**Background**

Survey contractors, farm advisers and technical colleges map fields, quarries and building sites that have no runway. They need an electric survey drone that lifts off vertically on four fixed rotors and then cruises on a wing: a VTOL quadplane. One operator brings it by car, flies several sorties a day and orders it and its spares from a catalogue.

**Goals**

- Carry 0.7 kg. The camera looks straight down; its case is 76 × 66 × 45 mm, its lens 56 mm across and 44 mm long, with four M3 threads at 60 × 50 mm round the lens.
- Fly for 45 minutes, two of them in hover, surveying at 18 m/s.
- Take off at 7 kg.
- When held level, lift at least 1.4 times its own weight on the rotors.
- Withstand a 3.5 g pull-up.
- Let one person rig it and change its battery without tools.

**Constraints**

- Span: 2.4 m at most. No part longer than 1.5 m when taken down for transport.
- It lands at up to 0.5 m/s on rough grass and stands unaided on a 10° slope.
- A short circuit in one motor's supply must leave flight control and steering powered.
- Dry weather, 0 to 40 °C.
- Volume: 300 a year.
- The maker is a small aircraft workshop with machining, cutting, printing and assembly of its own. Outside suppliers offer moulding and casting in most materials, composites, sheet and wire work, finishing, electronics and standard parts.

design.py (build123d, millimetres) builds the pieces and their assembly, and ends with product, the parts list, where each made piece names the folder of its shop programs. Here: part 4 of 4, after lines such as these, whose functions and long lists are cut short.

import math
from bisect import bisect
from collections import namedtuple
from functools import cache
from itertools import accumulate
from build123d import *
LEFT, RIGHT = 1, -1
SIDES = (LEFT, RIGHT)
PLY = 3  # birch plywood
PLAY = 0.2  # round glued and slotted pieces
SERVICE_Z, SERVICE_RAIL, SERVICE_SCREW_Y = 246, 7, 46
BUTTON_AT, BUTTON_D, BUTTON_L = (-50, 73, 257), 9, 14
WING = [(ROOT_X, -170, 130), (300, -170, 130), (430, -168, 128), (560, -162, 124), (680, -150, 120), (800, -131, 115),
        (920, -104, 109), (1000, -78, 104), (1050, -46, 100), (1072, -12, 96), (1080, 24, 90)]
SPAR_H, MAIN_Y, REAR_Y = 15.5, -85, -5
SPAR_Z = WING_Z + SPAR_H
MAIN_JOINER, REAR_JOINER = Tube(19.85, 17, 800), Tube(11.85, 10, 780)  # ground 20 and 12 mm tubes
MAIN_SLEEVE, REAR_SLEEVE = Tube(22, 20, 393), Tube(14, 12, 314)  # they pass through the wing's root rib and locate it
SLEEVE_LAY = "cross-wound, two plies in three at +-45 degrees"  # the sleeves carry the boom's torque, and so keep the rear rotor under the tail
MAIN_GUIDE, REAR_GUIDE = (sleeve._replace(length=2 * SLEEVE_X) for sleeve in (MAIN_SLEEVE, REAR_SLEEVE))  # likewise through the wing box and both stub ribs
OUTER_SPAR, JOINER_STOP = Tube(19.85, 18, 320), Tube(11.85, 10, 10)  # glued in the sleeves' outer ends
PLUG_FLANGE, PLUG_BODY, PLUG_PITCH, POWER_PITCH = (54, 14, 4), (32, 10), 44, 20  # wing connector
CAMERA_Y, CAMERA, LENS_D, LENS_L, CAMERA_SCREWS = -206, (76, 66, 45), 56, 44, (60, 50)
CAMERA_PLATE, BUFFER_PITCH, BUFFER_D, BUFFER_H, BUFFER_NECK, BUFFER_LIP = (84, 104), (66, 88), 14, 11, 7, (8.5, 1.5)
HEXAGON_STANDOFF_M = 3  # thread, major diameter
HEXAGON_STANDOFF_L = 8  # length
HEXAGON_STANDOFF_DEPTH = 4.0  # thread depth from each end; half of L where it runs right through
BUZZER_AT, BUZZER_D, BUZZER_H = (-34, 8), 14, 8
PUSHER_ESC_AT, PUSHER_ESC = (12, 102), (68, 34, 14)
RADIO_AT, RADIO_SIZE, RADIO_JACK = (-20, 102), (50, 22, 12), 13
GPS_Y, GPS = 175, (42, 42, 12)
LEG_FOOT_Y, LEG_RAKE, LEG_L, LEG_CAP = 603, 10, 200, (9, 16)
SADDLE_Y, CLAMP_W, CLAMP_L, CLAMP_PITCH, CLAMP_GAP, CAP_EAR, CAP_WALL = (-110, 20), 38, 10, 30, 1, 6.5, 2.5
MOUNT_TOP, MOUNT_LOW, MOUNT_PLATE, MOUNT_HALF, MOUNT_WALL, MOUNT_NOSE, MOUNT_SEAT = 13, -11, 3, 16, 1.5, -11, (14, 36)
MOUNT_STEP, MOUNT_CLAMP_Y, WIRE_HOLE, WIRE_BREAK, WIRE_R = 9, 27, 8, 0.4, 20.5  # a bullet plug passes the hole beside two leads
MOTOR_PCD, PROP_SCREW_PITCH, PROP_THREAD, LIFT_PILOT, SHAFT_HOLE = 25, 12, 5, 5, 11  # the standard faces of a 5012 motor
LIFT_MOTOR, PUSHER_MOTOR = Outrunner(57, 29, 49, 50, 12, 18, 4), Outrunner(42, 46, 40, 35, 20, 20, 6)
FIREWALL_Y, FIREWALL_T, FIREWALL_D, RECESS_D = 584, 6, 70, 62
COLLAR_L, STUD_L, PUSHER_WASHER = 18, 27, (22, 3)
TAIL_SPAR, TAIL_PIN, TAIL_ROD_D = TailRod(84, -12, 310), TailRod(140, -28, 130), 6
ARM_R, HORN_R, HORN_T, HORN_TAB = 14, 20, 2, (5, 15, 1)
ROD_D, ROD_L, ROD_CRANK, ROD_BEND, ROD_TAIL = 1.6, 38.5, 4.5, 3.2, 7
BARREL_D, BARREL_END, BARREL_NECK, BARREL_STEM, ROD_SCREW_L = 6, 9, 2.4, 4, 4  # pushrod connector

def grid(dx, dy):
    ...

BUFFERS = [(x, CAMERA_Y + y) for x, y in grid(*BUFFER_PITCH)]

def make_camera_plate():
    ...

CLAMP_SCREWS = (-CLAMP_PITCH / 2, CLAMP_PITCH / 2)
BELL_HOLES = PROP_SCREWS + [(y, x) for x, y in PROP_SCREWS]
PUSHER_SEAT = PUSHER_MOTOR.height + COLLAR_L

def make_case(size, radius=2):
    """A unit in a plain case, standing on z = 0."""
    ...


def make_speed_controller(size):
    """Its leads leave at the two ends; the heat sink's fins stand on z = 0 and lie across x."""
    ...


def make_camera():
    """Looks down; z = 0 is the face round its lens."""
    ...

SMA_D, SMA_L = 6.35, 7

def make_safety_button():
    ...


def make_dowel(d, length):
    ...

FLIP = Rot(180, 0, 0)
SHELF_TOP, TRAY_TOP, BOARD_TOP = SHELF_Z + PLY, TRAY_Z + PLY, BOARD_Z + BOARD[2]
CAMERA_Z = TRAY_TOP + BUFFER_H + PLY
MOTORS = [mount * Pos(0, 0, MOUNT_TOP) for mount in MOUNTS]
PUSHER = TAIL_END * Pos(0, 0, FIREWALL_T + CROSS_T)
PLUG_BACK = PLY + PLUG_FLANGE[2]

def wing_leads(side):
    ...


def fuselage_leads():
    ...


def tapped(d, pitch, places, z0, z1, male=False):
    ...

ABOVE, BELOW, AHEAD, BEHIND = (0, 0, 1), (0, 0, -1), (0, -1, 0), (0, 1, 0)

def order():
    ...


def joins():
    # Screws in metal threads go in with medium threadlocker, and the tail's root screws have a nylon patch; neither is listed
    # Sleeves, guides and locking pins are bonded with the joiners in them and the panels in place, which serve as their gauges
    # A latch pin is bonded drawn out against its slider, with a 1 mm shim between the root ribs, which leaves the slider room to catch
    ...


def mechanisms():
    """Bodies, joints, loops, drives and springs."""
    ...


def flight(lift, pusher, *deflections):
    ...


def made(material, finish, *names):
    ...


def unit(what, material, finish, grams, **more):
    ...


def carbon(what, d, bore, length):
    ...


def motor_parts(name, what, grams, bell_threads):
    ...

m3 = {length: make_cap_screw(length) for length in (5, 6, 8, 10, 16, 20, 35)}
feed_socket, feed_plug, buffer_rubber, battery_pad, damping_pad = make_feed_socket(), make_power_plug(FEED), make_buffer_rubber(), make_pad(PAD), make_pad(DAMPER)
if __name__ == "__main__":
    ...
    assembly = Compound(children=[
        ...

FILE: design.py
        Pos(*BUZZER_AT, SHELF_TOP) * make_dowel(BUZZER_D, BUZZER_H),  # Buzzer-1
        Pos(*PUSHER_ESC_AT, SHELF_TOP + PUSHER_ESC[2]) * Rot(180, 0, 90) * make_speed_controller(PUSHER_ESC),  # Pusher controller-1
        Pos(0, GPS_Y, SERVICE_Z - PLY - GPS[2]) * make_case(GPS, 5),  # Satellite receiver-1

        Pos(BUTTON_AT) * make_safety_button(),  # Safety button-1
        *[Pos(x, y, TRAY_TOP + BUFFER_H / 2) * buffer_rubber for x, y in BUFFERS],  # Buffer rubber
        Pos(0, CAMERA_Y, CAMERA_Z - PLY) * make_camera_plate(),  # Camera plate-1
        Pos(0, CAMERA_Y, CAMERA_Z) * make_camera(),  # Camera-1
        *[Pos(x, CAMERA_Y + y, CAMERA_Z - PLY) * FLIP * m3[8] for x, y in grid(*CAMERA_SCREWS)],  # Camera screw
    ])

    SERVO_UNIT, HINGE_UNIT = "servo 20 g, metal gears, 6 V 1.5 A, 0.45 N m", "pinned hinge point 3 mm, nylon"
    LIFT_PROPELLER, WING_CONNECTOR = "carbon propeller 16 x 5.4, balanced, 4 mm pilot and 2 x M3 at 12 mm", "floating contacts, 2 x 80 A and 10 signal, brass nuts"
    MAIN_TUBE, REAR_TUBE = (f"tube {tube.d} x {tube.bore}, {SLEEVE_LAY}" for tube in (MAIN_SLEEVE, REAR_SLEEVE))
    plug_threads = tapped(3, 0.5, [(k * PLUG_PITCH / 2, 0) for k in (-1, 1)], -PLY, -PLUG_BACK)
    sma = lambda x, male: tapped(SMA_D, 0.71, [(x, 0)], 0 if male else -1, -SMA_L, male)
    product = {
        "name": "VTOL quadplane survey drone",
        "yearly": 300,
        "pieces": {
            **made("foam", "white plastic", "Left fuselage half", "Right fuselage half", "Canopy", "Main hatch", "Service hatch", "Left wing", "Right wing",
                   "Left spar cover", "Right spar cover", "Left aileron", "Right aileron", "Left tail panel", "Right tail panel",
                   "Left ruddervator", "Right ruddervator"),  # a denser foam than EPO beads
            **made("plywood", "plywood", "Canopy frame", "Front hatch frame", "Rear hatch frame", "Service hatch frame", "Hatch hook", "Wing box side", "Wing box frame",
                   "Nose frame", "Nut plate", "Battery tray", "Avionics tray", "Camera plate", "Firewall"),
            **made("plywood", "white paint", "Root rib A", "Root rib B"),
            **made("PA12", "white plastic", "Tail block", "Latch housing", "Plate anchor", "Leg socket"),
            **made("PA6-GF30", "white plastic", "Boom rib"),
            **made("PA6", "dark grey plastic", "Landing bow"),
            **made("PA6", "white plastic", "Horn"),
            **made("aluminium 6061-T6", "white paint", "Boom"),
            **made("aluminium 6061-T6", "black anodised", "Saddle", "Clamp cap", "Motor mount", "Pusher cross", "Skid"),
            **made("aluminium 6061-T6", "aluminium", "Propeller plate", "Pusher washer", "Controller plate", "Tail pin"),
            **made("stainless steel 304", "stainless steel", "Latch slider", "Latch spring"),
            **made("stainless spring steel 301", "stainless steel", "Pushrod"),
            **made("stainless steel 303", "stainless steel", "Latch pin"),
            **made("FR4", "green", "Power board"),
            "Main joiner": carbon("tube 20 x 17", *MAIN_JOINER), "Rear joiner": carbon("tube 12 x 10", *REAR_JOINER),
            "Main sleeve": carbon(MAIN_TUBE, *MAIN_SLEEVE), "Rear sleeve": carbon(REAR_TUBE, *REAR_SLEEVE), "Outer spar": carbon("tube 20 x 18", *OUTER_SPAR),
            "Main guide": carbon(MAIN_TUBE, *MAIN_GUIDE), "Rear guide": carbon(REAR_TUBE, *REAR_GUIDE), "Joiner stop": carbon("tube 12 x 10", *JOINER_STOP),
            "Tail spar": carbon("rod 6", TAIL_ROD_D, 0, TAIL_SPAR.length), "Tail leg": carbon("rod 6", TAIL_ROD_D, 0, LEG_L),
            "Leg cap": unit("rubber end cap for 6 mm rod, 16 long", "rubber EPDM", "black rubber", 0.7),
            "Foot": unit("rubber ring for 10 mm skid tube, 16 x 10", "rubber EPDM", "grey rubber", 1.3),
            "Skid cap": unit("rubber end plug for tube 10 x 0.8", "rubber EPDM", "white rubber", 0.7),
            **{f"{sense} propeller": unit(f"{LIFT_PROPELLER}, {sense.lower()}", "carbon fibre", "black plastic", 30) for sense in ("Anticlockwise", "Clockwise")},
            "Pusher propeller": unit("beech propeller 14 x 8, balanced, 6 mm bore", "beech", "#b5651d paint", 28),
            "Aileron strip": unit("carbon fibre strip 4 x 1, 385 long", "carbon fibre", "black plastic", 2.4),
            "Ruddervator strip": unit("carbon fibre strip 4 x 1, 275 long", "carbon fibre", "black plastic", 1.7),
            **motor_parts("Lift motor", "brushless outrunner motor 5012, 380 KV, 25 V 40 A", (26, 88, 80), tapped(3, 0.5, BELL_HOLES, LIFT_MOTOR.height, LIFT_MOTOR.height - PROP_THREAD)),
            **motor_parts("Pusher motor", "brushless outrunner motor 3520, 520 KV, 25 V 50 A", (22, 105, 88), tapped(6, 1, [(0, 0)], PUSHER_SEAT + STUD_L, PUSHER_SEAT + 10, True)),
            "Lift controller": unit("brushless speed controller 40 A, 6S", "aluminium", "black anodised", 36),
            "Pusher controller": unit("brushless speed controller 60 A, 6S", "aluminium", "black anodised", 63),
            "Servo case": unit(SERVO_UNIT, "PA6-GF30", "black plastic", 19), "Servo arm": unit(SERVO_UNIT, "PA6-GF30", "black plastic", 1.5),
            "Rod connector": unit("pushrod connector for 1.6 mm wire, stem M2", "brass", "nickel", 1.5,
                                  threads=tapped(3, 0.5, [(0, 0)], BARREL_END, ROD_CRANK) + tapped(2, 0.4, [(0, 0)], -HORN_T / 2 - PLAY, -BARREL_STEM, True)),
            "Servo plug": unit("servo plug in its socket, 3 pins, keyed, 3 A", "PA6", "black plastic", 1),
            "Controller plug": unit("plug in its socket, keyed, 2 x 60 A and 2 signal pins", "PA6", "yellow plastic", 8),
            "Motor plug": unit("bullet plug in its socket, 3.5 mm, sleeved, 60 A", "brass", "black plastic", 1.2),
            "Hinge fork": unit(HINGE_UNIT, "PA6", "white plastic", 0.2), "Hinge tongue": unit(HINGE_UNIT, "PA6", "white plastic", 0.1),
            # The pack's own board guards its cells in charging and storage; it never cuts off in flight, where the fuses in the power board's branches guard them
            "Battery": unit("lithium polymer pack 6S 22.2 V 16 Ah 15 C, with protection board and thermistor", "lithium polymer", "dark grey plastic", 1980),
            "Battery pad": unit("non-slip silicone pad 72 x 30 x 2, self-adhesive", "silicone", "black rubber", 5),
            "Battery strap": unit("hook-and-loop strap 20 x 400", "fabric", "black", 8, flexible=True),
            "Battery handle": unit("sewn webbing loop 20 x 300", "fabric", "black", 4, flexible=True),
            "Battery socket": unit("QS8 board socket, angled, 150 A, 250 A for 10 s", "PA6", "black plastic", 19),
            "Battery plug": unit("QS8-S plug, anti-spark, 150 A, 250 A for 10 s", "PA6", "black plastic", 19),
            "Feed socket": unit("XT90 board socket, upright, 90 A", "PA6", "yellow plastic", 7), "Feed plug": unit("XT90 plug, 90 A", "PA6", "yellow plastic", 7),
            "Wing socket": unit(f"wing connector socket, {WING_CONNECTOR}", "PBT-GF30", "black plastic", 11, threads=plug_threads),
            "Wing plug": unit(f"wing connector plug, {WING_CONNECTOR}", "PBT-GF30", "black plastic", 11, threads=plug_threads),
            "Damping pad": unit("silicone gel pad 8 x 8 x 5, self-adhesive, 0.6 N/mm", "silicone", "grey rubber", 0.3),  # four carry the flight controller at 38 Hz
            "Flight controller": unit("flight controller with gyros, accelerometers and barometer, 5 V 2 W", "aluminium", "dark grey anodised", 42),
            "Satellite receiver": unit("GNSS receiver with compass, 5 V", "ABS", "black plastic", 30),
            "Receiver": unit("radio control receiver 2.4 GHz, 5 V", "ABS", "black plastic", 7),
            "Telemetry radio": unit("telemetry radio 433 MHz with SMA jack, 5 V", "aluminium", "black anodised", 22, threads=sma(RADIO_JACK, True)),
            "Aerial": unit("helical whip aerial 433 MHz, 115 long, SMA", "TPU", "black plastic", 12, threads=sma(0, False)),
            "Airspeed sensor": unit("differential pressure sensor, I2C, 5 V", "ABS", "black plastic", 5),
            "Pitot tube": unit("pitot-static tube 4 x 120", "aluminium", "aluminium", 4),
            "Buzzer": unit("buzzer 5 V", "ABS", "black plastic", 2),
            "Safety button": unit("safety push button with lamp, 9 mm", "ABS", "dark grey plastic", 2),
            "Camera": unit("mapping camera 24 MP with 35 mm lens, 5 V 5 W", "aluminium", "black anodised", 560, threads=tapped(3, 0.5, grid(*CAMERA_SCREWS), 0, 6)),
            "Buffer rubber": unit("silicone damping ball 14 x 11, 2 N/mm, for 100 to 200 g", "silicone", "black rubber", 1.2),
            "Standoff": unit("hexagon standoff M3 x 8, female-female, 5.5 across flats, brass", "brass", "brass", 1.41,
                             threads=[t for end in (0, HEXAGON_STANDOFF_L) for t in tapped(HEXAGON_STANDOFF_M, 0.5, [(0, 0)], end, HEXAGON_STANDOFF_DEPTH)]),
            "Mount pin": unit("grooved pin 3 x 6, round head, steel, ISO 8746", "mild steel", "zinc steel", 0.507),
            "Tee nut": unit("tee nut M3 x 5, steel", "zinc steel", "zinc steel", 0.7, threads=tapped(3, 0.5, [(0, 0)], FIREWALL_T - 1, -0.8)),
            **{name: {"bought": what} for name, what in {
                "Magnet": "MAGNET 8x3", "Service screw": "ISO10642 M3x10", "Connector screw": "ISO10642 M3x6", "Cross screw": "ISO10642 M3x6",
                "Latch stop": "ISO2338 2x10", "Latch screw": "TAPPING 2.9x13", "Rib insert": "INSERT M3x6", "Anchor insert": "INSERT M3x4", "Plate screw": "ISO7380 M3x6",
                "Root insert": "INSERT M3x6", "Root screw": "ISO4762 M3x10", "Bow screw": "ISO4762 M3x20", "Saddle screw": "ISO4762 M3x35", "Mount screw": "ISO4762 M3x16",
                "Motor screw": "ISO4762 M3x6", "Standoff screw": "ISO4762 M3x6", "Board screw": "ISO4762 M3x5",
                "Propeller screw": "ISO4762 M3x10", "Firewall screw": "ISO4762 M3x8",
                "Camera screw": "ISO4762 M3x8", "Rod screw": "ISO4026 M3x4", "Rod nut": "ISO10511 M2", "Pusher nut": "ISO7040 M6"}.items()}},
        **mechanisms(),
        "joins": joins(),
        "order": order(),
        # Rails
        #   22.2 V (25.2 full), 55 A in hover, 195 A with all five motors at their peak: 240 A battery, 8 AWG, QS8 plug, shunts and planes of the power board.
        #   It has no common fuse: each branch has its own, so that a short in one leaves the others, the avionics and the servos alive.
        #     Each wing, 74 A: 80 A fuse, XT90, 12 AWG, wing connector, 14 AWG and a plug to each of two 40 A controllers,
        #       three 16 AWG phases through the boom and bullet plugs to each 37 A motor.
        #     Pusher, 47 A: 60 A fuse, XT90, 12 AWG to the 60 A controller, bullet plugs, three 14 AWG phases through the firewall.
        #   5 V, 2 A: fused converter on the power board, sense loom (with battery volts and amps), flight controller; from its ports
        #     camera, satellite receiver, radio receiver, telemetry radio and buzzer, and through the left wing's loom the airspeed sensor.
        #   6 V, twice 3 A: two more fused converters, each for two servos of 1.5 A at stall, on the flight controller's split servo rail;
        #     one feeds the aileron servos through the wing looms, the other the tail servos directly.
        # Each controller takes its throttle signal from the flight controller, and senses its rotor by back-EMF; there are no encoders or brakes.
        # Stopping: the safety button blocks all throttle and servo outputs, and the battery plug isolates everything.
        "cables": fuselage_leads() + wing_leads(LEFT) + wing_leads(RIGHT),
        "tools": [{"on": "Camera plate-1", "at": [0, CAMERA_Y, CAMERA_Z], "payload_kg": 0.7}],
        "balances": True,
        "show": [{"move": flight(4, 0, 0, 0, 0, 0), "seconds": 1.5},
                 {"move": flight(8, 4, 0, 0, 20, 20), "seconds": 1.2, "steady": True},
                 {"move": flight(9, 8, 20, -20, -20, 20), "seconds": 1.1, "steady": True},
                 {"move": flight(9, 12, -20, 20, 20, -20), "seconds": 1.1, "steady": True},
                 {"move": flight(13, 13, 0, 0, 0, 0), "seconds": 1.3}],
        "spec": {"grams": 8000,  # take-off mass with battery and camera, estimated without leads; the target is 7000
                 "size": [2 * WING[-1][0], None, None], "volts": 22.2,
                 "loads": [{"on": "Pusher cross-1", "newtons": 37, "way": AHEAD, "at": list(PUSHER.position)},
                           *({"on": f"Main sleeve-{i + 1}", "newtons": 137, "way": ABOVE, "at": [side * 470, MAIN_Y, SPAR_Z]} for i, side in enumerate(SIDES)),  # 3.5 g
                           *({"on": f"Motor mount-{i + 1}", "newtons": 38, "way": ABOVE, "at": list(motor.position)} for i, motor in enumerate(MOTORS))]},  # full thrust
    }
    product["pieces"]["Motor mount"]["threads"] = tapped(3, 0.5, [(x, MOUNT_CLAMP_Y) for x in CLAMP_SCREWS], CLAMP_GAP / 2, MOUNT_TOP)
